Owners of small private pools want the floor and walls brushed and the debris picked up without standing over a pole. A DIY chain wants a corded robotic pool cleaner for them: it drives under water, scrubs, climbs the walls and collects dirt. One adult lowers it in, lifts it out full of water by its handle and empties it at the poolside. Children use the same pool, so the closed machine must keep their fingers from the pump's blades.

The supply stands at least 3.5 m from the water and feeds the robot at extra-low voltage. Owners should be able to renew the parts that wear fastest, such as the brushes, with an ordinary screwdriver.

| Target or limit | Value |
|---|---|
| Yearly volume | 5,000 |
| Size, handle upright | at most 520 long, 460 wide, 300 mm high |
| Dry mass without cable | at most 10 kg |
| Lifting load on the handle | 150 N |
| Pool | up to 8 x 4 m, 2.5 m deep |
| Travel on the floor | at least 8 m/min |
| Water through the filter | at least 14 m³/h |
| Debris room | at least 2.5 litres, emptied without tools |
| Power at the robot | 24 V, at most 130 W |
| Protection | IP68 at 2.5 m |
| Temperature | 0 to 45 °C |
| Finger safety, machine closed | IEC 61032 probe 18 (8.6 mm) can't reach the pump's blades |
| Factory cost | about €190, for a shop price near €600 |

**Design reasoning**

**What holds it on a wall**

The wall is the hard case. Gravity pulls the robot down the wall, and only water thrown away from the wall presses it on. So I want little weight under water, a strong jet at right angles to the floor, and grip over most of the width.

I put one brush roller at each end and let the rollers carry, drive and scrub. Separate wheels with a brush between them would add parts and leave unbrushed strips under the wheels. Each roller is 104 mm across and 320 mm long, and the axles are 360 mm apart. That makes 360 + 104 = 464 mm of length. Between the rollers lie the filters and a sealed motor box, with the pump in the middle blowing upward.

At 30 rpm the rollers travel π x 0.104 x 30 = 9.8 m/min.

**One drive or two**

Two gearmotors would let it steer. The pump takes 4 A and one gearmotor 1 A, so 5 x 24 = 120 W. A second gearmotor of the same rating makes 144 W, over the limit, and adds a motor, two seals and a bridge to a cost that has no room for them. I use one brushed gearmotor for both rollers. The robot changes course by reversing, and by a slight heel toward the cable that turns it a few degrees on each wall. Coverage will be less orderly than with steering.

The gearmotor gives 0.55 N m at 60 rpm. A 14-tooth pulley drives 28 teeth on the front roller, which halves the speed and leaves about 1.0 N m after losses. The tread force is 1.0 / 0.052 = 19 N. With an assumed friction of 0.6 and 10 N of jet thrust, the brushes slip at 6 N, so grip sets the limit and the motor has torque to spare for scrubbing.

The short belt is HTD 5M, 9 mm wide. The board holds the motor to 1.3 A, so the rollers' peak is 1.3 N m and the belt pulls 1.3 / 0.0223 = 58 N. The belt runs 56 mm out from the motor's face, and that lever would bend the shaft and work the seals. So a plastic bush sits in the nose of the box, 14 mm from the belt's middle. The bending stress there is 58 x 14 / 50 = 16 MPa in the 8 mm shaft.

A T10 belt on each side links the rollers. Its length is 2 x 360 + 20 x 10 = 920 mm, a whole 92 teeth. Bearings between brush and belt would take brush length and leave the pulleys overhanging. I carry the rollers outside the belts, in 2 mm stainless 316 side plates on posts that reach through the belt loops. The journals run wet in HDPE bushes with 0.3 mm of play and need no seals. Each bush has an eccentric bore in a square seat. A quarter turn moves the roller 0.3 mm along the belt, which replaces a tensioner.

**Pump and outlet**

The propeller sits directly on an upright motor of 0.25 N m at 2,800 rpm. It is 63 mm across in a 66 mm duct. With a pitch of 45 mm and no slip, the water moves at 2.1 m/s through 2,940 mm², or 22 m³/h. I count on about 16. The outlet has a 55 mm throat, with some 1,900 mm² left between the vanes, so the thrust is 1,000 x 0.0044 x 2.35 = 10 N. At the required 14 m³/h it falls to 8 N.

Five bars in the nozzle leave gaps of 7.8 mm at its mouth, and 8.2 mm beside the outer bars. Two cross bars tie the five together; about 1,880 mm² stays open, nearly as much as between the vanes. Straight vanes in the cap take out the swirl. A screw locks the cap, so the guard can't be taken out without a tool.

Water enters by two slots of 170 x 19 mm, lifts rubber flaps and rises into two cloth bags. Each bag has 13,200 mm² of plan and stands 122 mm high, 3.2 litres for the pair. The bags stand on one base plate. Two hooks hold it, and a thumb frees each.

**Keeping motors dry and cool**

Both motors and the board share one box of glass-filled polypropylene, with one lid and one O-ring. Separate housings would double the lids and add a cable joint under water. Each shaft passes two greased lip seals. The motor plates are screwed into blind bosses, so no screw pierces the wall.

The pump motor loses 96 - 73 = 23 W, the gearmotor about 20 W. Air in a plastic box carries that off poorly. I screw each motor to a 3 mm aluminium plate, bedded in heat paste against a wetted wall. I estimate cases some 30 K above the water, and each motor has a thermal cut-out.

The cable is 18 m of 1.3 mm² cores in a foamed, floating sheath. The far corner needs 8.9 + 3.5 + 2.5 = 14.9 m. The loop has 36 x 0.0172 / 1.3 = 0.48 ohm and drops 2.4 V at 5 A, so the supply gives 26.5 V. Inside, each lead has its own keyed plug.

**Weight in water, weight in the hand**

A foam saddle of about 2.1 litres lies high under the cover, and the motors hang low. I estimate 3 to 4 N of weight left under water. The foam sits toward the gearmotor, the heavy side.

For lifting, a floating moulded handle would need a large tool of its own. A bent 5 mm stainless bail with a soft grip costs less and swings aside. Its load runs through the cap's lugs into the top cover, then by four screws to the chassis. Rubber flaps over two side ports of 42 x 20 mm let water out as the robot rises.

**Making 5,000 a year**

The covers, chassis, base, box and pulleys are injection moulded. Thermoforming would be cheaper to tool for the top cover, but can't form its screw posts and lock stops. Covers and chassis are ASA for the sun, except the top cover, which is painted ABS. Pulleys are acetal. Side plates, flap bars and motor plates are stamped, and flaps are die-cut from sheet. The roller tube is sawn PVC pipe with a moulded EPDM mat buttoned on, so a worn mat comes off with the roller in place. Motors, belts, seals, gland and screws are bought.

**Order of assembly**

Seals, bush and gland go into the box first, then the motors on their plates, board, plugs and lid. An air test follows. The propeller goes on, and the unit rises into the chassis from below and is screwed to the deck. The rollers are laid at each end. Belt and plate go on one side, then the other, followed by the short belt and side covers. Float, top cover, nozzle and cap close the top, and the base with its bags snaps in last.

**Check against the brief**

- Volume: met, as the processes suit 5,000 a year.
- Size: met, at 464 x 417 x 264 mm with the bail upright.
- Mass: 8.4 kg by estimate; to be weighed.
- Lifting load: with 150 N spread over the grip, the bail reaches about 75 x 25.5 / 12.3 = 156 MPa, under the 205 MPa or so where 316 begins to yield. The whole path from cap to chassis is to be tested.
- Pool size: met for reach, with 18 m of cable for 14.9 m. Coverage without steering isn't shown: the shift of lane at each wall has to be worked out for 8 x 4 m, then tried in a pool.
- Travel: 9.8 m/min without slip; met on the floor.
- Flow: about 16 m³/h expected; to be tested.
- Debris: met, about 3 litres, without tools.
- Power: not certain yet. The motors' ratings give 120 W in normal running, and the board takes little. With limits of 2.2 A for the drive and 8 A for the pump, a stalled drive would bring it to 6.2 x 24 = 149 W, and the starting pump to as much as 8 x 24 = 192 W. So the board holds the stalled drive to 1.3 A and the starting pump to 5.3 A, and starts the drive after the pump. That keeps both cases near 5.3 x 24 = 127 W; the pump starts more slowly for it. With only 3 W to spare, the pump's 4 A is to be measured in water; if it draws more, the propeller needs less pitch and the flow a new sum.
- IP68 at 2.5 m: to be tested. The lip seals will wear, so a water sensor in the box stops both motors.
- 0 to 45 °C: to be tested, with the motors hottest at 45 °C.
- Finger safety: met by calculation. With the machine closed, the widest gap is 0.4 mm smaller than the probe, but the bars are slender: untied, the longest would bend 2 x 55³ / (192 x 2,200 x 1.7) = 0.46 mm under 2 N sideways, and 0.4 mm on each of two neighbours lets the probe through. The two cross bars leave free lengths of 18.4 mm, which bend 2 x 18.4³ / (192 x 2,200 x 1.7) = 0.02 mm, at a small cost in flow. The tied bars are to be tested with a pushed probe.
- Renewing what wears fastest: met for brushes, belts and propeller, with no more than a cross-head screwdriver.
- Cost: not costed; pieces, tools and assembly must be priced against the €190 before release. The single brushed drive, the wire bail and the lack of steering serve it.

Three weak spots remain. With the base off, the 13.5 mm between box and deck would let a finger reach the propeller. So a ring of 20 ribs stands on the box's roof, round the duct's mouth, and four screw bosses complete it. The ribs' gaps are 7.6 mm at most, against the probe's 8.6 mm. Under 2 N at its tip a rib bends 2 x 13³ / (3 x 5,000 x 3.0) = 0.1 mm, so two neighbours still keep the probe out; that is to be tested with a pushed probe. The ring leaves about 2,300 mm² open, which the water passes at 1.9 m/s; what it costs in flow is to be tested. Nothing on the robot stops the propeller, so the supply must still be off before the base is opened. Climbing has a thin margin: at 14 m³/h the grip is 0.6 x 8 = 4.8 N against up to 4 N of weight, before any drag from the cable, so climbing is to be tested. If the cable takes more than the 0.8 N left, the float must grow. Trim and heel are worked out from the pieces and need a tank.

design.py (build123d, millimetres) builds the pieces and their assembly, and ends with product, the parts list, where each made piece names the folder of its shop programs. Its other words: bodies: what moves as one, the first standing still; joins: how the copies of a body hold; joints: a tree, each at 0 in the pose drawn; holds_by: the pair that keeps a setting, or hand, or load; flexible: thin and springy; couples: gears, screws, belts and cables; rolls: how it runs on the floor; cables: drawn only; order: each copy with the way it comes from, and how far; show: about six seconds of the product at work; along: threaded on before the wire is fixed; limbs: a latch, tab or flap that bends as part of its piece; yearly: how many are made in a year; spec: the ratings, loads, sizes and flows of such a product; drives: what moves each axis. Part 1 of 3:

FILE: design.py
"""Corded two-roller pool cleaner. x runs along the rollers, -y is the front, the cable leaves toward -x."""

import functools
import math

from build123d import *


# Rollers
AXLE_Z, WHEELBASE = 52, 360
BRUSH_L, BRUSH_D = 320, 104
FIN_ROWS, FIN_ROOT, FIN_TIP, TAB, SLIT = 16, 2.4, 1.6, 32, 1.5
SLEEVE_WALL, SLEEVE_STRETCH, SLEEVE_HOLE = 2, 0.02, 6.4
SEAM_TURN, STUDS, STUD_PITCH, STUD_D, STUD_BARB = 270, 6, 56, 5, (6.4, 4)  # the mat's seam, and the barbed studs along each of its edges
TUBE_D, TUBE_WALL, TUBE_L, SEAT_D, SEAT_L, SEAT_LEAD = 60, 2.5, 320, 55.8, 14, 0.5
BRUSH_SCREW_AT = 155
ROLLER_TURN = 108  # the brush screws, from the rear over the top

# Belts: pitch, width, back and land from the pitch line, tooth depth, tooth width at root and tip
T10 = dict(pitch=10, width=16, back=1.0, land=0.93, depth=2.5, root=5.3, tip=3.5)  # DIN 7721: 20 teeth are 61.8 across
HTD5 = dict(pitch=5, width=9, back=1.1, land=0.57, depth=2.0, root=2.9, tip=1.6)  # HTD 5M; the belt's round teeth are drawn with flat flanks
HTD5_GROOVE = dict(depth=2.16, radius=1.53, flare=6, tip=0.4)  # HTD 5M pulley: a round floor, flanks that open by so many degrees, rounded tips
ROLLER_TEETH, LONG_TEETH, LONG_BELT_X = 20, 92, 162.6
BELT_RIB, BELT_RIB_W = 0.4, 3
DRIVE_TEETH, DRIVEN_TEETH, SHORT_TEETH, SHORT_BELT_X = 14, 28, 93, 184.6
GROOVE_PLAY, TOOTH_LEAD = 0.3, 1

# Roller pulley, bush and short-belt pulleys
PULLEY_X, PULLEY_L, PULLEY_FLANGE_D, PULLEY_FLANGE_T, PULLEY_WALL = 160, 18.8, 71, 2.3, 2.5
SPIGOT_D, SPIGOT_L, HUB_D, SPOKES, BRUSH_BOSS, BRUSH_CORE = 55.4, 13, 25, 6, (10, 7, 8.6), 1.8
JOURNAL_D, JOURNAL_L, END_PLAY, HEX_AF, HEX_PLAY = 19.7, 5.4, 0.5, 12, 0.2
BUSH_BORE, BUSH_FLAT, BUSH_R, BUSH_GRIP, BUSH_L, BUSH_FLANGE_D, BUSH_FLANGE_T = 20, 25, 8, 0.08, 3, 33, 2
BUSH_OFFSET = 0.3  # the bore is eccentric: a quarter turn in its square hole moves a roller by so much; the front left bush sets the short belt, the rear ones the long belts
BUSH_Y = WHEELBASE / 2 + 0.1  # the belts draw the journals inward through their play
SMALL_PULLEY_X, SMALL_PULLEY_L, SMALL_FLANGE_T = PULLEY_X + PULLEY_L + JOURNAL_L + 0.2, 9.6, 1.2
DRIVE_FLANGE_D, DRIVE_HUB_D, DRIVE_HUB_L, DRIVEN_WEB = 25, 14, 2.7, 2.2
DRIVE_CORE_D, DRIVE_CORE_R = 2, 6.4  # the drive pulley is cored under every other tooth
PULLEY_FILLET, SPIGOT_FILLET, SHOULDER_FILLET = 1.2, 0.7, 0.4  # half a wall, and less where a mating piece's lead-in must clear it

# Side plates and side covers
PLATE_X, PLATE_T, PLATE_R, PLATE_BEND_R = 180.5, 2, 33.5, 2
PLATE_EDGE = 0.3  # the cut edges are brushed round
LEDGE_L, LEDGE_RISE, LEDGE_ANGLE, LEDGE_W, LEDGE_R = 194, 45, 120, 14, 3
PLATE_SHAFT_HOLE, PEG_D, PEG_H, PEG_PLAY, PEG_SLOT = 26, 7, 4.5, 0.3, 1.2
PLATE_VENT_AT, PLATE_VENT_D = (50, 27), 4
POST_Y, POST_PITCH, POST_D, INNER_POST_Y = 110, 16, 9.6, 95
SIDE_R, SIDE_DEPTH, SIDE_FULL, SIDE_NOSE, NOSE_FULL, SIDE_WALL, SIDE_SEAT = 34, 26, 2.3, 100, 4.2, 2.2, 21

# Top cover: (half width, half length, corner radius) of each contour
COVER_WALL = 3
COVER_RIM, RIM_Z, RIM_ARCH = (199, 192, 72), 110, 5
COVER_SHOULDER, SHOULDER_Z, SHOULDER_BLEND = (197, 190, 70), 134, 18
TIER_FOOT, TIER_Z, TIER_ARCH_X, TIER_ARCH_Y = (153, 158, 27), 173, 9, 14
TIER_TOP, TIER_BLEND = (151, 156, 25), 7
CROWN_Z, CROWN_ARCH_X, CROWN_ARCH_Y, SWELL, SWELL_AT = 200, 11, 25, 2.3, 55
PANEL, PANEL_STEP, PANEL_EDGE = (110, 145, 2.8), 1.3, 3  # ovals: half width, half length, fullness
BEAD, BEAD_W, BEAD_H, BEAD_FROM, BEAD_TO = (87, 126, 3.2), 7, 1.4, 26, 78
LENS, LENS_STEP = (78, 59, 2.2), 0.6
SPINE, SPINE_STEP, SPINE_EDGE, SPINE_FADE = (57, 114, 2.6), 0.8, 1.5, 18  # a long tongue before and behind the well; its edge dies away so many degrees from the tip
WELL_R, WELL_Z, WELL_LIP = 50, 184, 2.5
WELL_ROOT, WELL_COVE, WELL_HEEL = 1.5, 1, 2.5  # fillets of the well's wall: under the crown
VENT_TURN, VENT_W = 38, 6  # two slots in the well's wall let the air out from under the crown
BLEED_AT, BLEED_D = (116, -184), 4.5
NOTCH_W, NOTCH_X = 16, -187
COVER_POST, COVER_POST_Z, COVER_POST_D = (90, 75), 174, 7.6

# Outlet cap and handle
CAP_R, CAP_TOP, CAP_SHOULDER, CAP_FACE_R, CAP_WALL, THROAT_R = 41, 215, 199, 31, 3.4, 27.5
CAP_TURN, SCALLOPS, SCALLOP_R, SCALLOP_DEPTH = 18, 10, 9, 2
VANES, VANE_PITCH, VANE_T, VANE_H, TIE_X = 3, 14, 2.8, 9, 4
LUGS, LUG_W, LUG_OUT, LUG_T, LUG_PLAY, LUG_RAMP, TWIST = 4, 12, 4, 3, 0.25, (3, 1.2), 20
CAP_EAR_W, CAP_EAR_T, CAP_EAR_R, CAP_SCREW_R, THROAT_Z = 10, 3, 48.4, 45.2, 188
BAIL_D, BAIL_H, BAIL_LEAN, BAIL_SWING, BAIL_PLAY = 5, 70, 8, 57, 0.3  # at the end of its swing the bail meets the well's lip
PIVOT_Z = WELL_Z + BAIL_D / 2
BAIL_END, BAIL_FOOT_R, BAIL_TOP_R, BAIL_SLANT = 7.5, 5, 8, 6
GRIP_L, GRIP_D, GRIP_END_D = 62, 15, 7.5
FRICTION_D, FRICTION_W, FRICTION_AT, FRICTION_SQUEEZE, CHEEK_T = 9, 3, 34.3, 0.35, 1.8  # a rubber ring on each end of the bail

# Chassis
CHASSIS_X, CHASSIS_Y, CHASSIS_R, CHASSIS_Z, DECK_Z, WALL = 158, 125, 10, 17, 150, 3
RIM_LEAD = (1.2, 3)
DUCT_R, DUCT_WALL, DUCT_TOP, DUCT_KEY, NOZZLE_SKIRT, NOZZLE_PLAY, NOZZLE_LIFT = 33, 2.5, 174, 2.4, 4, 0.15, 0.8
GUARD_TIE_PITCH = 18.4  # two cross bars tie the guard's bars, so that a pushed finger can't spread them
GUARDS, GUARD_PITCH, GUARD_T, GUARD_H = 5, 9.3, 1.5, 6  # no gap passes a child's finger, 8.6 mm (IEC 61032, probe 18)
UNIT_SLOT_PLAY, UNIT_SLOT_TOP, UNIT_SLOT_FLARE, CHASSIS_DRAFT = 0.2, 132, 13, 1
RIB_XS, RIB_Y, RIB_T = (-111, -37, 37, 111), 116.3, 1.4
CONE_D, CONE_H, CONE_WALL = 16, 24, 2.3
DECK_FILLET, POST_FILLET, RIB_FILLET = 1.5, 1.2, 0.8
# The float lies on the gearmotor's side. It leaves about 3 N of weight under water, and under 0.1 N m of heel toward the cable,
# by which the robot leans a few degrees off its line on each wall, and comes down in a new lane.
FLOAT_X, FLOAT_Y, FLOAT_R, FLOAT_Z, FLOAT_PLAY, FLOAT_DRAFT = (-146, 55), 149, 24, 113, 2, 1.5
FLOAT_TOP, FLOAT_ARCH, FLOAT_KNEE, FLOAT_SLOPE = 187, 23, -65, 6
FLOAT_SKIRT_X, FLOAT_SKIRT_Y, FLOAT_SKIRT_R, FLOAT_SKIRT_TOP, FLOAT_SHOULDER = -180, 182, 56, 126, 30
DRAIN_Y, DRAIN_Z, DRAIN_PORT, DRAIN_FLAP, DRAIN_SEAT_X, DRAIN_SCREW_Z, DRAIN_SCREWS = 52, 44, (42, 20), (54, 43), 166, 64, (-18, 18)
HOOK_Z, HOOK_W, HOOK_T, HOOK_HEEL, HOOK_BAR, HOOK_TAB = 86, 56, 2.4, 9, 5, (11, 6.5)  # the thumb tab: out and down
CATCH_Z, CATCH_W, CATCH_OUT, CATCH_T, CATCH_H, CATCH_UNDERCUT, CATCH_PLAY, CATCH_TAPER = 26, 36, 4, 2.6, 9, 6, 0.5, 8
HOOK_SCREWS, HOOK_BOSS_D, HOOK_BOSS_H, HOOK_GUSSET = (-18, 18), 7.4, 12, 14

# Base plate and filters
BASE_T, BASE_INSET, LIP_H, LIP_T, LIP_PLAY, LIP_LEAD, OUTER_LIP_H = 3, 0.5, 9, 2.6, 0.3, (1.4, 4), 5
PULL_X, PULL_W, PULL_OUT = 55, 48, 13
BASE_RIBS, BASE_RIB_PITCH, BASE_RIB = 6, 47, (1.8, 120, 4.7)
BAG_Y, BAG, COLLAR_PLAY, COLLAR_H, COLLAR_WALL, COLLAR_LEAD = 90, (280, 49), (0.6, 0.3), 14, 2, (0.9, 3)
INLET, INLET_Y, INLET_H, INLET_FLAP, INLET_SCREW_Y, INLET_SCREWS = (170, 19), 96, 11, (180, 39), 77, (-70, 0, 70)
FLAP_T, FLAP_SQUEEZE, FLAP_BOSS_D, BAR_W, BAR_T, BAR_END = 1.5, 0.3, 6.4, 10, 1, 7
BAG_T, BAG_H, BAG_LAP, JOGGLE, FRAME_H, FRAME_T, FRAME_PLAY = 0.5, 122, 10, 20, 10.6, 3, 0.4
ROD_D, ROD_SPAN, ROD_R, ROD_SEAT, ROD_PLAY, ROD_SPRING = 3, 256, 12, 12, 0.3, 0.3

# Motor unit
BOX_X, BOX_Y, BOX_R, BOX_Z, BOX_ROOF, BOX_WALL, BOX_DRAFT = (-138, 128), 42, 5, 28, 130, 3.5, 1
FLANGE_W, FLANGE_T, LID_BOSS_D, LID_BOSS_H, LID_PILOT_L, LID_SCREW_OUT = 15.5, 4, 7.6, 13, 11, 11.5
FLANGE_FILLET, BOSS_FILLET = 1.8, 1.2
EAR_W, EAR_Y = 10, 63.8
LID_SCREW_XS, LID_SCREW_YS = (-122, -75, -28, 18, 65, 112), (-24, 24)
ORING_D, ORING_OUT, GROOVE_W, GROOVE_DEPTH = 3, 4, 4, 2.3
MOUNT_AT, MOUNT_D, RAIL_X, ROOF_BOSS_H = (104, 24), 9, -136, 10
FENCE_R, FENCE_PLACES, FENCE_RIB, FENCE_PLAY = 38.5, 24, (6, 2), 0.5  # ribs on the roof keep a child's finger from the propeller while the base is off
# Each motor is screwed to an aluminium plate, and that to blind bosses from inside. The plates are bedded in heat paste, and pass the motors' heat through the wall.
SHEET_T, SHEET_W, SHEET_R, SINK_D, SINK_HOLE, SHEET_PILOT_D, SHEET_HOLE, POST_NOTCH = 3, 75, 3, 9, 5, 20, 4.5, (9, 12)
BRACKET_BEND_R, BRACKET_END, BRACKET_GAP, BRACKET_SCREW, BRACKET_NOTCH, BRACKET_WINDOW = 4, -32, 0.4, (-39, 30), (6, 44), (20, 106, -118)
PUMP_PLATE_X, PUMP_PLATE_SCREW, PUMP_PLATE_TAIL = (-31, 110), (24, 30.5), 90
SHAFT_D, SHAFT_FLAT, SHAFT_PLAY, PILOT_D, PILOT_H = 8, 7, 0.1, 19, 6.4
SEAL_D, SEAL_W = 22, 7  # DIN 3760 A 8 x 22 x 7
SEAL_GRIP, SEAL_DEPTH, SEAL_BOSS_D, TOWER_WALL, GLAND_BOSS_D = 0.2, 16.7, 28.4, 2.5, 26.2
NOSE_X, NOSE_BORE, SHAFT_BUSH_L, SHAFT_BUSH_WALL, SHAFT_BUSH_FLANGE, SHAFT_BUSH_RIBS = 178.2, 23.4, 8, 2, (27, 1.8), 6
GEAR_FLANGE, GEAR_FLANGE_T, GEAR_HOLES, GEAR_OFFSET, GEAR_D, GEAR_L, GEAR_CASE_L = 70, 9, 50, 16, 63, 90, 30
PUMP_D, PUMP_L, PUMP_HOLES = 70, 86, 50
GLAND_Z, GLAND_D, GLAND_PITCH, CABLE_D = 117, 20, 1.5, 10  # M20 x 1.5
BOARD, BOARD_R, BOARD_T, BOARD_X, BOARD_Z, BOARD_HOLES = (80, 70), 3, 1.6, 82, 122, (70, 60)
SOCKETS = {"supply": (-20, 26), "pump": (-20, -26), "drive": (20, -26), "sensor": (20, 26)}
# No lead fits another's socket. Pin spacing, square pin, hole in the board, height with the plug in
JST = {"supply": dict(pitch=3.96, pin=1.14, hole=1.7, top=16.5),  # VH, two ways
       "pump": dict(pitch=7.92, pin=1.14, hole=1.7, top=16.5),  # VH, three ways with the middle one empty
       "drive": dict(pitch=2.5, pin=0.64, hole=1, top=9.8, shroud=(7.4, 5.75, 7), offset=-0.53),  # XH
       "sensor": dict(pitch=2, pin=0.5, hole=0.75, top=8, shroud=(5.9, 4.5, 6), offset=-0.55)}  # PH
SENSOR_X = 90
PROP_Z, PROP_HUB_D, PROP_HUB_L, PROP_D, PROP_PITCH, BLADES, BLADE_T = 152, 15, 17, 63, 45, 3, 1.8

# Screws: thread-forming screws (diameter, length); pilots are 0.8 d, and 0.85 d in the glass-filled box
SMALL, MEDIUM, LID_SCREW, LARGE, LONG = (2.9, 9.5), (3.5, 13), (3.5, 16), (4.2, 16), (4.2, 38)
PILOT = {2.9: 2.3, 3.5: 2.8, 4.2: 3.4}
BOX_PILOT = {2.9: 2.5, 3.5: 3, 4.2: 3.6}
CLEAR = {2.9: 3.4, 3.5: 4.2, 4.2: 5, 4: 4.5}
MOTOR_SCREW_L, END_SCREW_L, WASHER_T = 10, 10, 1
DRAFT = 0.6

UP = (Align.CENTER, Align.CENTER, Align.MIN)
DOWN = (Align.CENTER, Align.CENTER, Align.MAX)


def lean(height, angle=DRAFT):
    """How far a face at that angle runs out over a height."""
    return height * math.tan(math.radians(angle))


def polar(r, angle):
    return r * math.cos(math.radians(angle)), r * math.sin(math.radians(angle))


def corners(x, y):
    return [(i * x, j * y) for i in (-1, 1) for j in (-1, 1)]


def flank(side, x, y=0.0, z=AXLE_Z):
    """A plane on the right (1) or left (-1) side of the robot: its z points outward, its y up."""
    return Plane((side * x, y, z), x_dir=(0, side, 0), z_dir=(side, 0, 0))


def turned(*profile):
    """A solid of revolution about z through (r, z) corners."""
    with BuildPart() as body:
        with BuildSketch(Plane.XZ):
            Polygon(*profile, align=None)
        revolve(axis=Axis.Z)
    return body.part


def pin(d, z0, z1, draft=DRAFT):
    """A round boss or core pin, d across at z0, that narrows toward z1."""
    return turned((0, z0), (d / 2, z0), (d / 2 - lean(abs(z1 - z0), draft), z1), (0, z1))


def oblong(length, width, z0, z1, draft=DRAFT):
    """A slot's shape, that size at z0, which narrows toward z1."""
    with BuildPart() as body:
        with BuildSketch(Plane((0, 0, z0), x_dir=(1, 0, 0), z_dir=(0, 0, z1 - z0))):
            SlotOverall(length, width)
        extrude(amount=abs(z1 - z0), taper=draft)
    return body.part


def pad(w, h, r, z0, z1, draft=DRAFT):
    """A rounded rectangle, w by h at z0, that narrows toward z1."""
    with BuildPart() as body:
        with BuildSketch(Plane((0, 0, z0), x_dir=(1, 0, 0), z_dir=(0, 0, z1 - z0))):
            RectangleRounded(w, h, r) if r else Rectangle(w, h)
        extrude(amount=abs(z1 - z0), taper=draft)
    return body.part


def rims(part, z, *radii):
    """The circular edges about the z axis that lie at this height, each the nearest to one of the radii."""
    circles = [e for e in part.edges().filter_by(GeomType.CIRCLE) if (e.arc_center - Vector(0, 0, z)).length < 0.01]
    return [min(circles, key=lambda e: abs(e.radius - r)) for r in radii]


def roots(part, *places):
    """The edges round all that stands on the faces at these places."""
    return [edge for at in places for wire in min(part.faces(), key=lambda face: face.distance_to(at)).inner_wires() for edge in wire.edges()]


# ---------------------------------------------------------------- top cover
# Each contour is a closed curve through one point on every ray; the rays crowd toward the corners.
RAYS = [90 * quarter + 45 + 45 * (0.42 * s + 0.58 * s ** 3) for quarter in range(4) for s in (k / 10 - 1 for k in range(20))]


def rounded(shape, inset=0.0):
    """Where the rays meet a rounded rectangle."""
    a, b, r = (v - inset for v in shape)
    points = []
    for angle in RAYS:
        c, s = (max(abs(v), 1e-9) for v in polar(1, angle))
        reach = min(a / c, b / s)
        if reach * c > a - r and reach * s > b - r:
            along = (a - r) * c + (b - r) * s
            reach = along + math.sqrt(along ** 2 - (a - r) ** 2 - (b - r) ** 2 + r ** 2)
        points.append(polar(reach, angle))
    return points


def oval(shape, inset=0.0):
    """Where the rays meet a superellipse."""
    a, b, n = shape[0] - inset, shape[1] - inset, shape[2]
    return [polar(sum(abs(v / half) ** n for v, half in zip(polar(1, angle), (a, b))) ** (-1 / n), angle) for angle in RAYS]


def crown(x, y):
    """Height of the raised centre: arched both ways, with two swells that grow toward the ends."""
    u, v = x / TIER_TOP[0], y / TIER_TOP[1]
    swell = -SWELL * math.cos(math.pi * x / SWELL_AT) * math.exp(-(0.6 * x / SWELL_AT) ** 4)
    return CROWN_Z - PANEL_STEP - CROWN_ARCH_X * u * u - (CROWN_ARCH_Y - swell) * v * v


def rim_height(x):
    """The rim rises a little over the middle of each roller."""
    return RIM_Z + RIM_ARCH * math.cos(math.pi / 2 * min(abs(x) / TIER_TOP[0], 1)) ** 2


def contour(plan, height):
    return [Vector(x, y, height(x, y)) for x, y in plan]


def on_crown(plan, rise):
    return contour(plan, lambda x, y: crown(x, y) + rise)


def between(a, b, share=None, length=None):
    return [p + (q - p) * (share or length / (q - p).length) for p, q in zip(a, b)]


def blend(a, corner, b):
    """Contours of a fillet from a round the corner to b."""
    return [[p * (1 - t) ** 2 + c * 2 * t * (1 - t) + q * t * t for p, c, q in zip(a, corner, b)] for t in (0, 0.25, 0.5, 0.75, 1)]


def crown_band(a, b):
    """Contours that follow the crown from one to another."""
    rises = [[p.Z - crown(p.X, p.Y) for p in edge] for edge in (a, b)]
    return [a, *([Vector(p.X, p.Y, crown(p.X, p.Y) + u + (v - u) * t) for p, u, v in zip(between(a, b, t), *rises)] for t in (0.25, 0.5, 0.75)), b]


def raised(points, heights):
    return [p + Vector(0, 0, h) for p, h in zip(points, heights)]


def cover_bands(depth):
    """The cover's skin (depth 0), or the face that lies so deep under it, as bands of contours from the rim to the well's floor."""
    drop = 0.47 * depth
    rim = contour(rounded(COVER_RIM, depth), lambda x, y: rim_height(x))
    shoulder = contour(rounded(COVER_SHOULDER, depth), lambda x, y: SHOULDER_Z - drop)
    foot = contour(rounded(TIER_FOOT, depth), lambda x, y: TIER_Z - drop - TIER_ARCH_X * (x / TIER_FOOT[0]) ** 2 - TIER_ARCH_Y * (y / TIER_FOOT[1]) ** 2)
    top = on_crown(rounded(TIER_TOP, depth), -depth)
    skirt = blend(between(shoulder, rim, length=SHOULDER_BLEND - drop), shoulder, between(shoulder, foot, length=SHOULDER_BLEND - drop))
    cove = blend(between(foot, shoulder, length=TIER_BLEND / 2 + drop), foot, between(foot, top, 0.22))
    edge = blend(between(top, foot, 0.42), top, on_crown(rounded(TIER_TOP, TIER_BLEND), -depth))
    bands = [[rim, skirt[0]], skirt, [skirt[-1], cove[0]], cove, [cove[-1], edge[0]], edge]
    ring = lambda r: oval((r, r, 2))
    floor = lambda inset: contour(ring(WELL_R + depth - 0.5 - inset), lambda x, y: WELL_Z - depth)
    panel = [on_crown(oval(PANEL), -depth), on_crown(oval(PANEL, PANEL_EDGE), PANEL_STEP - depth)]
    off_x = [abs((angle + 90) % 180 - 90) for angle in RAYS]
    heights = [BEAD_H * math.sin(math.pi * t) ** 0.5 if 0 < t < 1 else 0 for t in ((angle - BEAD_FROM) / (BEAD_TO - BEAD_FROM) for angle in off_x)]
    rise = PANEL_STEP - depth
    bead = [raised(on_crown(oval(BEAD, s * BEAD_W / 2), rise), [h * (1 - s * s) for h in heights]) for s in (-1, -0.5, 0, 0.5, 1)]
    bands += [crown_band(edge[-1], panel[0]), panel, crown_band(panel[1], bead[0]), bead]
    fade = [min((90 - angle) / SPINE_FADE, 1) ** 2 for angle in off_x]
    lens = [on_crown([max(pair, key=lambda p: math.hypot(*p)) for pair in zip(oval(LENS, inset), oval(SPINE, inset - PANEL_EDGE - SPINE_EDGE))], rise) for inset in (0, PANEL_EDGE)]
    spine = [on_crown(oval(SPINE, inset), rise) for inset in (0, SPINE_EDGE)]
    lens[1], spine[0], spine[1] = (raised(edge, [step * f for f in fade]) for edge, step in ((lens[1], LENS_STEP), (spine[0], LENS_STEP), (spine[1], LENS_STEP + SPINE_STEP)))
    rise += LENS_STEP + SPINE_STEP
    bands += [crown_band(bead[-1], lens[0]), lens, crown_band(lens[1], spine[0]), spine]
    mouth = on_crown(ring(WELL_R + depth), rise)
    upper, lower = (WELL_ROOT, WELL_HEEL) if depth else (WELL_LIP, WELL_COVE)
    lip = blend(on_crown(ring(WELL_R + depth + upper), rise), mouth, between(mouth, floor(0), length=upper))
    heel = blend(between(floor(0), mouth, length=lower), floor(0), floor(lower))
    return [*bands, crown_band(spine[1], lip[0]), lip, [lip[-1], heel[0]], heel]


def curve(points):
    return Wire([Edge.make_spline(points, periodic=True, parameters=list(range(len(points) + 1)))])


def skin(bands, ends):
    """The solid that these lofted bands shut in, with a flat face on each of the end contours."""
    faces = [face for band in bands for face in Shell.make_loft([curve(c) for c in band], ruled=len(band) == 2).faces()]
    return Solid(Shell(faces + [Face(curve(c)) for c in ends])).fix()


CAP_BOTTOM = WELL_Z - COVER_WALL - LUG_PLAY - LUG_T
LUG_TURN = 180 / LUGS


def cover_post(x, y):
    """A screw post whose ribs keep a float down; it ends inside the wall"""
    top = crown(x, y) + PANEL_STEP - COVER_WALL / 3
    slope = (crown(x - 1, y) - crown(x + 1, y), crown(x, y - 1) - crown(x, y + 1), 2)
    with BuildPart() as post:
        with Locations((x, y)):
            add([pin(COVER_POST_D + 0.4, top + 3, COVER_POST_Z), pad(CONE_D + 6, 1.9, 0, top + 3, COVER_POST_Z)])
            add(pin(PILOT[MEDIUM[0]], COVER_POST_Z - 0.1, top - 1.5), mode=Mode.SUBTRACT)
        split(bisect_by=Plane((x, y, top), z_dir=slope), keep=Keep.BOTTOM)
    return post.part


def cable_notch():
    with BuildPart() as notch:
        with BuildSketch(Plane.XY.offset(RIM_Z - 5)) as plan:
            with Locations((NOTCH_X, 0)):
                Rectangle(40, NOTCH_W, align=(Align.MAX, Align.CENTER))
            chamfer(plan.vertices().group_by(Axis.X)[-1], NOTCH_W / 4)
        extrude(amount=SHOULDER_Z - RIM_Z + 15, taper=3.5)
    return notch.part


def crown_vents():
    """Slots through the well's wall, up to the crown's underside"""
    top = crown(*polar(WELL_R + COVER_WALL, VENT_TURN)) + PANEL_STEP + LENS_STEP + SPINE_STEP - COVER_WALL - 0.5
    with BuildPart() as vents:
        with PolarLocations(WELL_R + COVER_WALL / 2 + 0.3, 2, VENT_TURN):
            add(pad(COVER_WALL + 3.6, VENT_W + 1, 0, WELL_Z - COVER_WALL - 1, top, 3.5))
    return vents.part


@functools.cache
def make_top_cover():
    outer, inner = cover_bands(0), cover_bands(COVER_WALL)
    under = WELL_Z - COVER_WALL
    with BuildPart() as cover:
        add(skin([*outer, *inner, [outer[0][0], inner[0][0]]], [outer[-1][-1], inner[-1][-1]]))
        add([cover_post(x, y) for x, y in corners(*COVER_POST)])
        with BuildSketch(Plane.XY.offset(under - 1)):  # the cap's hole, with a way in for each lug
            Circle(CAP_R + 0.8)
            with PolarLocations(CAP_R, LUGS, CAP_TURN + LUG_TURN + TWIST):
                RectangleRounded(2 * LUG_OUT + 2.4, LUG_W + 2, 1)
        extrude(amount=COVER_WALL + 2, mode=Mode.SUBTRACT)
        lug_half = math.degrees((LUG_W / 2) / (CAP_R + 1))
        with PolarLocations(CAP_R + LUG_OUT / 2 + 2, LUGS, CAP_TURN + LUG_TURN - lug_half - 2):  # stops of the twist lock
            add(pad(LUG_OUT + 1, 2, 0, under + 0.5, under - LUG_T))
        with Locations(polar(CAP_SCREW_R, CAP_TURN)):  # boss for the screw that locks it
            add(pin(FLAP_BOSS_D, under + 0.5, WELL_Z - SMALL[1] + 1))
            add(pin(PILOT[SMALL[0]], WELL_Z + 0.1, WELL_Z - SMALL[1] + 2, 0.5), mode=Mode.SUBTRACT)
        add(crown_vents(), mode=Mode.SUBTRACT)
        add(cable_notch(), mode=Mode.SUBTRACT)
        with Locations(*[(side * BLEED_AT[0], BLEED_AT[1], SHOULDER_Z - 12) for side in (-1, 1)]):  # air bleed holes
            add(pin(BLEED_D, 30, 0), mode=Mode.SUBTRACT)
    return cover.part


# ---------------------------------------------------------------- outlet cap and handle
def cap_dome(depth):
    """The cap's outside (depth 0), or what lies so deep inside it."""
    foot, side, face, top = CAP_R - depth + lean(CAP_SHOULDER - CAP_BOTTOM + depth, 1), CAP_R - depth, CAP_FACE_R + 0.1 * depth, CAP_TOP - depth
    with BuildPart() as dome:
        with BuildSketch(Plane.XZ):
            with BuildLine():
                Polyline((face, top), (0, top), (0, CAP_BOTTOM - depth), (foot, CAP_BOTTOM - depth), (side, CAP_SHOULDER))
                TangentArc((side, CAP_SHOULDER), (face, top), tangent=(-lean(1, 1), 1))
            make_face()
        revolve(axis=Axis.Z)
    return dome.part


def bail_fork():
    """A slot in the cap's wall, in which one end of the bail turns, over the well's floor"""
    eye, depth = (BAIL_D + BAIL_PLAY) / 2, PIVOT_Z - CAP_BOTTOM + 1
    with BuildPart() as fork:
        with BuildSketch(Plane.XZ.offset(THROAT_R + 5)):
            with Locations((0, PIVOT_Z)):
                Circle(eye)
                Polygon((eye, 0), (-eye, 0), (-eye - lean(depth, 3.5), -depth), (eye + lean(depth, 3.5), -depth), align=None)
        extrude(amount=CAP_R - THROAT_R)
    return fork.part


def ear_windows():
    """The room under the cap's two ears"""
    with BuildPart() as windows:
        with PolarLocations(CAP_EAR_R - 5, 2):
            add(pad(14, CAP_EAR_W + 1, 0, WELL_Z, CAP_BOTTOM - 1, -3.5))
    return windows.part


@functools.cache
def make_outlet_cap():
    """Four lugs turn in under the well's floor and carry the robot; two ears stand on that floor, and a screw through one locks the cap."""
    slope = math.degrees(math.atan2(CAP_R - CAP_FACE_R, CAP_TOP - CAP_SHOULDER))
    with BuildPart() as cap:
        add(cap_dome(0))
        flute = Location(((CAP_R + CAP_FACE_R) / 2, 0, (CAP_TOP + CAP_SHOULDER) / 2), (0, -slope, 0)) * Pos(SCALLOP_R + 2.6 - SCALLOP_DEPTH, 0, 0)
        with PolarLocations(0, SCALLOPS, 180 / SCALLOPS):  # finger scallops
            add(flute * Solid.make_cylinder(SCALLOP_R, 30, Plane.XY.offset(-15)), mode=Mode.SUBTRACT)
        add(cap_dome(CAP_WALL), mode=Mode.SUBTRACT)
        with BuildPart(mode=Mode.PRIVATE) as cheeks:  # two ribs beside each fork squeeze its friction ring
            with Locations(*corners((FRICTION_D + CHEEK_T) / 2 - FRICTION_SQUEEZE, FRICTION_AT + FRICTION_W)):
                add(pad(CHEEK_T, 2 * FRICTION_W + 1, 0, PIVOT_Z - FRICTION_D / 2 + 1, CAP_TOP, -0.5))
            add(cap_dome(CAP_WALL - 0.4), mode=Mode.INTERSECT)
        add(cheeks.part)
        add(pin(2 * (THROAT_R + 2.3), CAP_TOP - 1.5, THROAT_Z, 0.8))  # throat, which shuts the nozzle in
        add(pin(2 * THROAT_R + 0.6, THROAT_Z - 0.1, CAP_TOP + 0.1, 0.8), mode=Mode.SUBTRACT)
        with BuildSketch(-Plane.XY.offset(CAP_TOP)):  # vanes against swirl, and a tie at each side
            with GridLocations(0, VANE_PITCH, 1, VANES):
                Rectangle(2 * CAP_R, VANE_T)
            with Locations((-TIE_X, VANE_PITCH + 10), (TIE_X, -VANE_PITCH - 10)):
                Rectangle(VANE_T, 20)
            Circle(THROAT_R + 1, mode=Mode.INTERSECT)
        extrude(amount=VANE_H, taper=1)
        with BuildPart(mode=Mode.PRIVATE) as lug:  # with a ramp on its leading side
            add(pad(LUG_OUT + 1.5, LUG_W, 1, CAP_BOTTOM, CAP_BOTTOM + LUG_T))
            split(bisect_by=Plane((0, LUG_RAMP[0] - LUG_W / 2, CAP_BOTTOM + LUG_T), z_dir=(0, -LUG_RAMP[1], LUG_RAMP[0])), keep=Keep.BOTTOM)
        with PolarLocations(CAP_R + LUG_OUT / 2 - 0.75, LUGS, LUG_TURN):
            add(lug.part)
        add(ear_windows(), mode=Mode.SUBTRACT)
        with PolarLocations((CAP_R - 2.5 + CAP_EAR_R) / 2, 2):  # ears
            add(pad(CAP_EAR_R - CAP_R + 2.5, CAP_EAR_W, 2, WELL_Z, WELL_Z + CAP_EAR_T, 1))
        with PolarLocations(CAP_SCREW_R, 2):
            add(pin(CLEAR[SMALL[0]] + 0.2, WELL_Z + CAP_EAR_T, WELL_Z), mode=Mode.SUBTRACT)
        with PolarLocations(0, 2):
            add(bail_fork(), mode=Mode.SUBTRACT)
    return cap.part


BAIL_TURN = 90 + BAIL_SLANT
BAIL_LEG = (BAIL_H - BAIL_FOOT_R * (1 - math.cos(math.radians(BAIL_TURN))) - BAIL_TOP_R * (1 + math.cos(math.radians(BAIL_TURN)))) / math.sin(math.radians(BAIL_TURN))
BAIL_TOP = 2 * (CAP_R + (BAIL_FOOT_R - BAIL_TOP_R) * math.sin(math.radians(BAIL_TURN)) + BAIL_LEG * math.cos(math.radians(BAIL_TURN)))


@functools.cache
def make_handle_bail():
    """Lies in the xy plane, with its pivots on the x axis."""
    with BuildPart() as bail:
        with BuildLine() as path:
            run = Line((CAP_R - BAIL_END, 0), (CAP_R, 0))
            for radius, angle, length in ((BAIL_FOOT_R, BAIL_TURN, BAIL_LEG), (BAIL_TOP_R, 180 - BAIL_TURN, BAIL_TOP), (BAIL_TOP_R, 180 - BAIL_TURN, BAIL_LEG), (BAIL_FOOT_R, BAIL_TURN, BAIL_END)):
                bend = JernArc(run @ 1, run % 1, radius, angle)
                run = Line(bend @ 1, bend @ 1 + (bend % 1) * length)
        with BuildSketch(Plane.YZ.offset(CAP_R - BAIL_END)):
            Circle(BAIL_D / 2)
        sweep(path=path.wire())
    return bail.part


@functools.cache
def make_handle_grip():
    """A spindle round the bail's top, in the bail's coordinates."""
    with BuildPart() as grip:
        with BuildSketch():
            with BuildLine():
                ThreePointArc((-GRIP_L / 2, BAIL_H + GRIP_END_D / 2), (0, BAIL_H + GRIP_D / 2), (GRIP_L / 2, BAIL_H + GRIP_END_D / 2))
                Polyline((GRIP_L / 2, BAIL_H + GRIP_END_D / 2), (GRIP_L / 2, BAIL_H + BAIL_D / 2), (-GRIP_L / 2, BAIL_H + BAIL_D / 2), (-GRIP_L / 2, BAIL_H + GRIP_END_D / 2))
            make_face()
        revolve(axis=Axis((0, BAIL_H, 0), (1, 0, 0)))
    return grip.part


# ---------------------------------------------------------------- side covers and side plates
def side_section(height):
    """Half length and half width of the side cover at a height over its rim: a full dome across, a long nose at each end."""
    t = min(max(height, 0) / (SIDE_DEPTH + 0.2), 1)
    return WHEELBASE / 2 + SIDE_R - lean(height, 6) - SIDE_NOSE * t ** NOSE_FULL, (SIDE_R - lean(height, 1.5)) * (1 - t ** SIDE_FULL) ** (1 / SIDE_FULL)


def side_hull(depth):
    """The side cover's outside (depth 0), or what lies so deep inside it."""
    ball = [polar(depth, angle) for angle in range(-88, 90, 4)]
    with BuildPart() as hull:
        for step in range(11):
            height = (SIDE_DEPTH - depth / 2) * math.sin(math.radians(8.2 * step)) / math.sin(math.radians(82)) - depth / 2 - 0.02 * depth
            length, width = (min(side_section(height + up)[k] - out for out, up in ball) for k in (0, 1))
            with BuildSketch(Plane.XY.offset(height)):
                SlotOverall(2 * length, 2 * width)
        loft()
    return hull.part


@functools.cache
def make_side_cover():
    with BuildPart() as cover:
        add(side_hull(0))
        add(side_hull(SIDE_WALL), mode=Mode.SUBTRACT)
        with Locations((-POST_Y, 0), (POST_Y, 0)):  # screw wells on posts that stand on the side plate
            add([pin(12.4, SIDE_DEPTH - 2, SIDE_SEAT - SIDE_WALL), pin(10.8, SIDE_SEAT - 1, 0)])
            add([pin(8.8, SIDE_DEPTH + 0.1, SIDE_SEAT), pin(CLEAR[LONG[0]] + 0.3, -0.1, SIDE_SEAT + 0.1, 0.5)], mode=Mode.SUBTRACT)
            add(pin(PEG_D + PEG_PLAY, 0, PEG_H - PLATE_T + 0.5, 3), mode=Mode.SUBTRACT)  # the chassis' peg sets it
    return cover.part


PLATE_HOLES = [(-POST_Y, -POST_PITCH), (-POST_Y, POST_PITCH), (INNER_POST_Y, 0)]  # where the short belt runs, the screw stands between its spans
PLATE_POSTS = [*corners(POST_Y, POST_PITCH), (-POST_Y, 0), (POST_Y, 0), (INNER_POST_Y, 0)]
PLATE_VENTS = [(side * PLATE_VENT_AT[0], PLATE_VENT_AT[1]) for side in (-1, 1)]


@functools.cache
def make_side_plate():
    with BuildPart() as plate:
        with BuildSketch() as flat:
            SlotCenterToCenter(WHEELBASE, 2 * PLATE_R)
            Rectangle(LEDGE_L, LEDGE_RISE, align=(Align.CENTER, Align.MIN))
            fillet([v for v in flat.vertices() if abs(v.X) < LEDGE_L / 2 + 1 and v.Y < LEDGE_RISE - 1], LEDGE_R)
            with Locations((-BUSH_Y, BUSH_OFFSET), (BUSH_Y, BUSH_OFFSET)):  # flats keep the bushes from turning
                RectangleRounded(BUSH_FLAT, BUSH_FLAT, BUSH_R, mode=Mode.SUBTRACT)
            with Locations(*PLATE_HOLES):
                Circle(CLEAR[LARGE[0]] / 2, mode=Mode.SUBTRACT)
            with Locations(*PLATE_VENTS):  # the side cover's air leaves here
                Circle(PLATE_VENT_D / 2, mode=Mode.SUBTRACT)
            with Locations((-POST_Y, 0)):  # a hole and a slot for the chassis' pegs
                Circle((PEG_D + PEG_PLAY) / 2, mode=Mode.SUBTRACT)
            with Locations((POST_Y, 0)):
                SlotCenterToCenter(PEG_SLOT, PEG_D + PEG_PLAY, mode=Mode.SUBTRACT)
            Circle(PLATE_SHAFT_HOLE / 2, mode=Mode.SUBTRACT)  # for the drive shaft
        extrude(amount=PLATE_T)
        edge = plate.faces().sort_by(Axis.Y)[-1]  # the ledge, folded out over the side cover
        fold = Axis((0, LEDGE_RISE, PLATE_T + PLATE_BEND_R), (1, 0, 0))
        revolve(edge, fold, LEDGE_ANGLE)
        extrude(edge.rotate(fold, LEDGE_ANGLE), LEDGE_W)
        fillet([e for e in plate.edges().filter_by(GeomType.LINE) if abs(e.length - PLATE_T) < 0.01 and e.center().Z > LEDGE_W], LEDGE_R)
        borders = [e for face in plate.faces().sort_by(SortBy.AREA)[-6:] for e in face.outer_wire().edges()]  # both sides of plate, bend and ledge
        fillet([e for e in borders if borders.count(e) == 1], PLATE_EDGE)
    return plate.part


# ---------------------------------------------------------------- rollers
SLEEVE_R, SLEEVE_BORE = TUBE_D / 2 + SLEEVE_WALL, TUBE_D * (1 - SLEEVE_STRETCH)
ROW_TURN, TABS = 360 / FIN_ROWS, BRUSH_L // TAB
BRUSH_HOLES = (-BRUSH_SCREW_AT, 0, BRUSH_SCREW_AT)  # the screws' heads key the mat in the outer ones; air leaves by the middle one
STUD_AT = [(SEAM_TURN + side * ROW_TURN / 2, (k - (STUDS - 1) / 2) * STUD_PITCH) for side in (-1, 1) for k in range(STUDS)]
STUD_PLACES = [Rot(0, 0, turn) * Pos(0, 0, z) * Rot(0, 90, 0) for turn, z in STUD_AT]  # z points outward


def fin_row(slits):
    with BuildPart() as fin:
        with BuildSketch():
            Polygon((SLEEVE_R - 1, -FIN_ROOT / 2), (BRUSH_D / 2, -FIN_TIP / 2), (BRUSH_D / 2, FIN_TIP / 2), (SLEEVE_R - 1, FIN_ROOT / 2), align=None)
        extrude(amount=BRUSH_L / 2, both=True)
        with Locations(*[(SLEEVE_R + 1.5, 0, z - BRUSH_L / 2) for z in slits]):
            Box(BRUSH_D / 2 - SLEEVE_R, 2 * FIN_ROOT, SLIT, align=(Align.MIN, Align.CENTER, Align.CENTER), mode=Mode.SUBTRACT)
    return fin.part


@functools.cache
def make_brush_sleeve():
    """A mat that is wrapped on its tube and buttoned into it, so that it is renewed with the roller in place; moulded curled, not flat"""
    fins = fin_row([(k + 1) * TAB for k in range(TABS - 1)]), fin_row([(k + 0.5) * TAB for k in range(TABS)])  # slits are staggered from row to row
    barb = TUBE_D / 2 - TUBE_WALL - 0.2
    stud = turned((0, barb - STUD_BARB[1]), (STUD_D / 3, barb - STUD_BARB[1]), (STUD_BARB[0] / 2, barb - 0.5), (STUD_BARB[0] / 2, barb), (STUD_D / 2, barb), (STUD_D / 2, TUBE_D / 2), (0, TUBE_D / 2))
    with BuildPart() as mat:
        with BuildSketch():
            Circle(SLEEVE_R)
            Circle(SLEEVE_BORE / 2, mode=Mode.SUBTRACT)
            with PolarLocations(TUBE_D / 2, 1, SEAM_TURN):
                Rectangle(4 * SLEEVE_WALL, SLIT, mode=Mode.SUBTRACT)
        extrude(amount=BRUSH_L / 2, both=True)
        for k, fin in enumerate(fins):
            with PolarLocations(0, FIN_ROWS // 2, (k + 0.5) * ROW_TURN):
                add(fin)
        with Locations(*STUD_PLACES):
            add(stud)
        with Locations(*[(0, 0, z) for z in BRUSH_HOLES]):
            Cylinder(SLEEVE_HOLE / 2, 2 * SLEEVE_R + 1, rotation=(0, 90, 0), mode=Mode.SUBTRACT)
    return mat.part


@functools.cache
def make_roller_tube():
    with BuildPart() as tube:
        with BuildSketch():
            Circle(TUBE_D / 2)
            Circle(TUBE_D / 2 - TUBE_WALL, mode=Mode.SUBTRACT)
        extrude(amount=TUBE_L / 2, both=True)
        with Locations(Pos(0, 0, TUBE_L / 2), Pos(0, 0, -TUBE_L / 2) * Rot(180, 0, 0)):  # bored seats for the pulleys
            add(turned((0, 0), (SEAT_D / 2 + SEAT_LEAD, 0), (SEAT_D / 2, -SEAT_LEAD), (SEAT_D / 2, -SEAT_L), (SEAT_D / 2 - 1, -SEAT_L - 1), (0, -SEAT_L - 1)), mode=Mode.SUBTRACT)
        with Locations(*[(0, 0, z) for z in BRUSH_HOLES]):
            Cylinder(CLEAR[MEDIUM[0]] / 2, TUBE_D + 2, rotation=(0, 90, 0), mode=Mode.SUBTRACT)
        with Locations(*STUD_PLACES):
            Cylinder(STUD_D / 2, TUBE_D, align=UP, mode=Mode.SUBTRACT)
    return tube.part


def pitch_radius(belt, teeth):
    return teeth * belt["pitch"] / (2 * math.pi)


def pulley_groove(belt):
    """One groove, with the drum's rim at x = 0: round for HTD 5M, straight-flanked for T10."""
    with BuildSketch() as groove:
        if belt is HTD5:
            depth, radius, flare = HTD5_GROOVE["depth"], HTD5_GROOVE["radius"], HTD5_GROOVE["flare"]
            x, y = polar(radius, 90 + flare)
            x += radius - depth
            mouth = y + lean(-x, flare)
            with BuildLine():
                floor = ThreePointArc((x, -y), (-depth, 0), (x, y))
                Polyline(floor @ 1, (0, mouth), (0, -mouth), floor @ 0)
            make_face()
        else:
            mouth, floor, depth = (belt["root"] + GROOVE_PLAY) / 2, (belt["tip"] + GROOVE_PLAY) / 2, belt["depth"] + GROOVE_PLAY
            Polygon((-depth, -floor), (0.5, -mouth - 0.15), (0.5, mouth + 0.15), (-depth, floor), align=None)
    return groove.sketch


def toothed(belt, teeth, z0, z1):
    """A pulley's toothed drum, with a groove on the x axis, drafted toward z1, where the belt goes on; it has the standard's size in its middle."""
    tip = pitch_radius(belt, teeth) - belt["land"] + lean((z1 - z0) / 2, 0.5)
    groove = pulley_groove(belt)
    with BuildPart() as drum:
        with BuildSketch(Plane.XY.offset(z0)):
            Circle(tip)
            with PolarLocations(tip, teeth):
                add(groove, mode=Mode.SUBTRACT)
        extrude(amount=z1 - z0, taper=0.5)
        if belt is HTD5:
            along = drum.edges().filter_by_position(Axis.Z, z0 + 1, z1 - 1)
            fillet([e for e in along if math.hypot(e.center().X, e.center().Y) > tip - HTD5_GROOVE["tip"]], HTD5_GROOVE["tip"])
        add(turned((tip, z1 - TOOTH_LEAD), (tip - 0.7 * TOOTH_LEAD, z1), (tip, z1)), mode=Mode.SUBTRACT)
    return drum.part


def hexagon(across, z0, z1):
    with BuildPart() as prism:
        with BuildSketch(Plane((0, 0, z0), x_dir=(1, 0, 0), z_dir=(0, 0, z1 - z0))):
            RegularPolygon(across / 2, 6, major_radius=False)
        extrude(amount=abs(z1 - z0), taper=0.5)
    return prism.part


HUB_L = PLATE_X - BUSH_FLANGE_T - END_PLAY - PULLEY_X
HUB_ROOF, BRUSH_BOSS_R = HUB_L - PULLEY_WALL, SPIGOT_D / 2 - PULLEY_WALL - BRUSH_BOSS[0] / 2 + 1.2
DRUM_BORE = 2 * (pitch_radius(T10, ROLLER_TEETH) - T10["land"] - T10["depth"] - GROOVE_PLAY - PULLEY_WALL)


@functools.cache
def make_roller_pulley():
    """z = 0 is the face that meets the tube's end."""
    end, spigot, hub, web = PULLEY_L + JOURNAL_L, SPIGOT_D / 2, HUB_D / 2, PULLEY_FLANGE_T
    with BuildPart() as pulley:
        add(toothed(T10, ROLLER_TEETH, web - 0.5, PULLEY_L))
        add(pin(DRUM_BORE, PULLEY_L, web - 0.5), mode=Mode.SUBTRACT)
        add(turned((spigot - PULLEY_WALL, 0), (spigot - PULLEY_WALL + lean(SPIGOT_L), -SPIGOT_L), (spigot - 0.8, -SPIGOT_L), (spigot - lean(SPIGOT_L - 1), 1 - SPIGOT_L), (spigot, 0),
                   (PULLEY_FLANGE_D / 2, 0), (PULLEY_FLANGE_D / 2, web - 1), (PULLEY_FLANGE_D / 2 - 3, web), (hub + lean(PULLEY_L - web), web), (hub, HUB_L),
                   (JOURNAL_D / 2, HUB_L), (JOURNAL_D / 2, end - 0.6), (JOURNAL_D / 2 - 0.6, end), (0, end), (0, 0)))
        add(pin(HUB_D - 2 * PULLEY_WALL + 0.4, 0, HUB_ROOF), mode=Mode.SUBTRACT)
        add(pin(7, HUB_ROOF, HUB_ROOF - 12))  # boss for the driven pulley's screw
        fillet(rims(pulley, web, hub, DRUM_BORE / 2) + rims(pulley, 0, spigot - PULLEY_WALL) + rims(pulley, HUB_ROOF, 0, hub), PULLEY_FILLET)
        fillet(rims(pulley, 0, hub), PULLEY_FILLET + web)
        fillet(rims(pulley, 0, spigot), SPIGOT_FILLET)
        fillet(rims(pulley, HUB_L, JOURNAL_D / 2), SHOULDER_FILLET)
        with PolarLocations((DRUM_BORE + HUB_D) / 4, SPOKES, 180 / SPOKES):
            add(pad((DRUM_BORE - HUB_D) / 2 + 2, 1.8, 0, web, HUB_L - 1))
        fillet([e for e in pulley.edges(Select.NEW) if e.center().Z < HUB_L - 2], SHOULDER_FILLET)
        with PolarLocations(BRUSH_BOSS_R, 2):  # bosses for the brush screws, cored through the web
            add(pad(*BRUSH_BOSS[:2], 0, 0, -BRUSH_BOSS[2]))
            add(pad(BRUSH_BOSS[0] - 2.6, BRUSH_BOSS[1] - 3, 1, web + PULLEY_FILLET + 0.1, -BRUSH_CORE), mode=Mode.SUBTRACT)
        with Locations(*[polar((DRUM_BORE + HUB_D) / 4, k * 360 / SPOKES) for k in range(SPOKES) if 2 * k % SPOKES]):  # the roller floods through these
            add(pin(6, web, 0), mode=Mode.SUBTRACT)
        add(hexagon(HEX_AF + HEX_PLAY, end, PULLEY_L), mode=Mode.SUBTRACT)  # socket for the driven pulley
        add(turned((2.8, PULLEY_L), (3.1, PULLEY_L - 0.7), (5, PULLEY_L - 0.7), (5.3, PULLEY_L)), mode=Mode.SUBTRACT)  # room for its gate's stub
        add(pin(PILOT[MEDIUM[0]], PULLEY_L + 0.1, HUB_ROOF - 13, 0.5), mode=Mode.SUBTRACT)
        with Locations((0, 0, BRUSH_SCREW_AT - PULLEY_X)):
            Cylinder(PILOT[MEDIUM[0]] / 2, TUBE_D, rotation=(0, 90, 0), mode=Mode.SUBTRACT)
    return pulley.part


def belt_point(belt, r1, r2, s, out):
    """The point s along a belt, clockwise from the top of its pulley at the origin, and out from its pitch line; the other pulley lies on +x."""
    span = WHEELBASE if r1 == r2 else WHEELBASE / 2
    a = math.asin((r1 - r2) / span)
    run, wrap = span * math.cos(a), r2 * (math.pi - 2 * a)
    s %= 2 * run + wrap + r1 * (math.pi + 2 * a)
    if s < run:
        return (r1 + out) * math.sin(a) + s * math.cos(a), (r1 + out) * math.cos(a) - s * math.sin(a)
    if s < run + wrap:
        t = math.pi / 2 - a - (s - run) / r2
        return span + (r2 + out) * math.cos(t), (r2 + out) * math.sin(t)
    if s < 2 * run + wrap:
        s -= run + wrap
        return span + (r2 + out) * math.sin(a) - s * math.cos(a), -(r2 + out) * math.cos(a) - s * math.sin(a)
    t = a - math.pi / 2 - (s - 2 * run - wrap) / r1
    return (r1 + out) * math.cos(t), (r1 + out) * math.sin(t)


def toothed_belt(belt, n1, n2, stations, rib=0.0):
    """An endless belt with a tooth at each station, and a cross rib on its back over each."""
    r1, r2 = pitch_radius(belt, n1), pitch_radius(belt, n2)
    land, tip, back = -belt["land"], -belt["land"] - belt["depth"], belt["back"]
    tooth = [(-belt["root"] / 2, land), (-belt["tip"] / 2 + 0.15, tip), (belt["tip"] / 2 - 0.15, tip), (belt["root"] / 2, land), (belt["pitch"] / 2, land)]
    outside = [(-BELT_RIB_W / 2 - rib, back), (-BELT_RIB_W / 2, back + rib), (BELT_RIB_W / 2, back + rib), (BELT_RIB_W / 2 + rib, back), (belt["pitch"] / 2, back)] if rib else [(0, back), (belt["pitch"] / 2, back)]
    with BuildPart() as loop:
        with BuildSketch():
            for section, mode in ((outside, Mode.ADD), (tooth, Mode.SUBTRACT)):
                Polygon(*[belt_point(belt, r1, r2, s + ds, out) for s in stations for ds, out in section][::-1], align=None, mode=mode)
        extrude(amount=belt["width"])
    return loop.part


@functools.cache
def make_long_belt():
    return toothed_belt(T10, ROLLER_TEETH, ROLLER_TEETH, [k * T10["pitch"] for k in range(LONG_TEETH)], BELT_RIB)

@functools.cache
def make_roller_bush():
    """Pressed into the side plate; z = 0 is the flange's face against it."""
    with BuildPart() as bush:
        with Locations((0, BUSH_OFFSET)):
            add(pad(BUSH_FLAT + BUSH_GRIP, BUSH_FLAT + BUSH_GRIP, BUSH_R + BUSH_GRIP / 2, 0, BUSH_L, 0))
        chamfer(bush.edges().group_by(Axis.Z)[-1], 0.5)
        Cylinder(BUSH_FLANGE_D / 2, BUSH_FLANGE_T, align=DOWN)
        add(turned((0, -BUSH_FLANGE_T), (BUSH_BORE / 2 + 0.5, -BUSH_FLANGE_T), (BUSH_BORE / 2 + 0.04, 0.5 - BUSH_FLANGE_T), (BUSH_BORE / 2, BUSH_L), (0, BUSH_L)), mode=Mode.SUBTRACT)
    return bush.part


# ---------------------------------------------------------------- short belt
def d_bore(length, waist):
    """The hole for an 8 mm motor shaft with its flat on +x; it is cored from both ends, and narrowest at the waist."""
    with BuildPart() as bore:
        with BuildSketch(Plane.XY.offset(waist)):
            Circle((SHAFT_D + SHAFT_PLAY) / 2)
            with Locations((SHAFT_FLAT - (SHAFT_D - SHAFT_PLAY) / 2, 0)):
                Rectangle(SHAFT_D, SHAFT_D * 2, align=(Align.MIN, Align.CENTER), mode=Mode.SUBTRACT)
        extrude(amount=max(waist, length - waist), both=True, taper=-0.5)
    return bore.part


DRIVE_PULLEY_L = DRIVE_HUB_L + SMALL_FLANGE_T + SMALL_PULLEY_L


@functools.cache
def make_drive_pulley():
    with BuildPart() as pulley:
        add(pin(DRIVE_HUB_D, DRIVE_HUB_L, 0))
        with Locations((0, 0, DRIVE_HUB_L)):
            Cylinder(DRIVE_FLANGE_D / 2, SMALL_FLANGE_T, align=UP)
        add(toothed(HTD5, DRIVE_TEETH, DRIVE_HUB_L + SMALL_FLANGE_T, DRIVE_PULLEY_L))
        add(d_bore(DRIVE_PULLEY_L, DRIVE_HUB_L), mode=Mode.SUBTRACT)
        with PolarLocations(DRIVE_CORE_R, DRIVE_TEETH // 2, 180 / DRIVE_TEETH):
            add(pin(DRIVE_CORE_D, DRIVE_PULLEY_L, DRIVE_HUB_L + SMALL_FLANGE_T, 0.5), mode=Mode.SUBTRACT)
    return pulley.part


DRIVEN_PLUG = SMALL_PULLEY_X - PULLEY_X - PULLEY_L
DRIVEN_RIM_R = pitch_radius(HTD5, DRIVEN_TEETH) - HTD5["land"] - HTD5_GROOVE["depth"] - 1.8


@functools.cache
def make_driven_pulley():
    with BuildPart() as pulley:
        add(toothed(HTD5, DRIVEN_TEETH, 0, SMALL_PULLEY_L))
        add(hexagon(HEX_AF, 0, -DRIVEN_PLUG))  # plugs into the roller pulley
        add([pin(2 * DRIVEN_RIM_R, SMALL_PULLEY_L, DRIVEN_WEB), pin(7.8, DRIVEN_WEB, DRIVEN_WEB - DRIVEN_PLUG), pin(CLEAR[MEDIUM[0]], 0, -DRIVEN_PLUG)], mode=Mode.SUBTRACT)
        fillet(rims(pulley, DRIVEN_WEB, 0, DRIVEN_RIM_R), PULLEY_FILLET)
        fillet(roots(pulley.part, (HEX_AF, 0, 0)) + rims(pulley, DRIVEN_WEB - DRIVEN_PLUG, HEX_AF / 2), SHOULDER_FILLET)
    return pulley.part


# The short belt lies on the left flank, as seen from there with the driven pulley at its origin and the drive pulley on +x.
DRIVEN_R, DRIVE_R = pitch_radius(HTD5, DRIVEN_TEETH), pitch_radius(HTD5, DRIVE_TEETH)
SHORT_SLANT = math.asin((DRIVEN_R - DRIVE_R) / (WHEELBASE / 2))
SHORT_RUN = WHEELBASE / 2 * math.cos(SHORT_SLANT)
SHORT_PITCH = (2 * SHORT_RUN + math.pi * (DRIVEN_R + DRIVE_R) + 2 * SHORT_SLANT * (DRIVEN_R - DRIVE_R)) / SHORT_TEETH
SHORT_START = DRIVEN_R * (math.pi / 2 - SHORT_SLANT - math.radians(ROLLER_TURN))
DRIVE_TURN = math.degrees(math.pi / 2 - SHORT_SLANT - (SHORT_START - SHORT_RUN) % SHORT_PITCH / DRIVE_R)


@functools.cache
def make_short_belt():
    return toothed_belt(HTD5, DRIVEN_TEETH, DRIVE_TEETH, [SHORT_START + k * SHORT_PITCH for k in range(SHORT_TEETH)])


# ---------------------------------------------------------------- chassis
DECK_UNDER = DECK_Z - WALL
CONE_TOP, NOZZLE_TOP = DECK_Z + CONE_H, THROAT_Z - NOZZLE_LIFT
ENDS = (Rot(0, 0, 0), Rot(0, 0, 180))
HOOK_SEATS = [end * Pos(0, CHASSIS_Y - lean(HOOK_Z - CHASSIS_Z, CHASSIS_DRAFT), HOOK_Z) * Rot(CHASSIS_DRAFT - 90, 0, 180) for end in ENDS]  # z outward, y up the wall
UNIT_SLOT_W, BAR_SEAT = SEAL_BOSS_D + 2 * UNIT_SLOT_PLAY, FLAP_T - FLAP_SQUEEZE
DRAIN_ON_FLANK = (DRAIN_Y, DRAIN_Z - AXLE_Z)
DRAIN_SCREW_AT = [(DRAIN_Y + y, DRAIN_SCREW_Z - AXLE_Z) for y in DRAIN_SCREWS]


@functools.cache
def chassis_room():
    """All that the water fills inside the chassis: the tub, the duct and the hollows of the four cones."""
    with BuildPart() as room:
        add(pad(2 * (CHASSIS_X - WALL), 2 * (CHASSIS_Y - WALL), CHASSIS_R - WALL, CHASSIS_Z, DECK_UNDER, CHASSIS_DRAFT))
        fillet(room.edges().group_by(Axis.Z)[-1], 3)
        out = RIM_LEAD[0] - WALL  # the rim leads the base plate's lips in
        add(pad(2 * (CHASSIS_X + out), 2 * (CHASSIS_Y + out), CHASSIS_R + out, CHASSIS_Z, CHASSIS_Z + 2 * RIM_LEAD[1], math.degrees(math.atan2(*RIM_LEAD))))
        add(turned((0, DECK_UNDER), (DUCT_R + 3, DECK_UNDER), (DUCT_R + 0.2, DECK_UNDER + 4), (DUCT_R, DUCT_TOP), (0, DUCT_TOP)))
        with Locations(*corners(*COVER_POST)):
            add(pin(CONE_D - 2 * CONE_WALL, DECK_UNDER, CONE_TOP - WALL, 1.5))
        fillet([e for e in roots(room.part, (CHASSIS_X / 2, 0, DECK_UNDER)) if e.radius < CONE_D], DECK_FILLET + CONE_WALL)
        fillet(room.edges().filter_by_position(Axis.Z, CONE_TOP - WALL, CONE_TOP - WALL), POST_FILLET)
    return room.part


def tapered(width, y0, y1, z0, z1, angle):
    """A block from y0 to y1, that wide at z0, whose two sides lean in by the angle."""
    top = width / 2 - lean(z1 - z0, angle)
    with BuildPart() as block:
        with BuildSketch(Plane.XZ.offset(-y0)):
            Polygon((-width / 2, z0), (width / 2, z0), (top, z1), (-top, z1), align=None)
        extrude(amount=y0 - y1)
    return block.part


def catch_notches():
    """The base plate's two catches stand in these."""
    return [end * tapered(CATCH_W + 2 * LIP_PLAY + 0.1, CHASSIS_Y - 2 * WALL, CHASSIS_Y + 1, CHASSIS_Z, CATCH_Z + CATCH_H + LIP_PLAY, CATCH_TAPER) for end in ENDS]


def slot_foot(play=0.0):
    """The flared foot of the motor box's slot, or the base plate's tongue in it."""
    width = UNIT_SLOT_W + 2 * (lean(BOX_Z - CHASSIS_Z, UNIT_SLOT_FLARE) - play)
    return Rot(0, 0, 90) * tapered(width, CHASSIS_X - 2 * WALL, CHASSIS_X + 1, CHASSIS_Z, BOX_Z - play, UNIT_SLOT_FLARE)
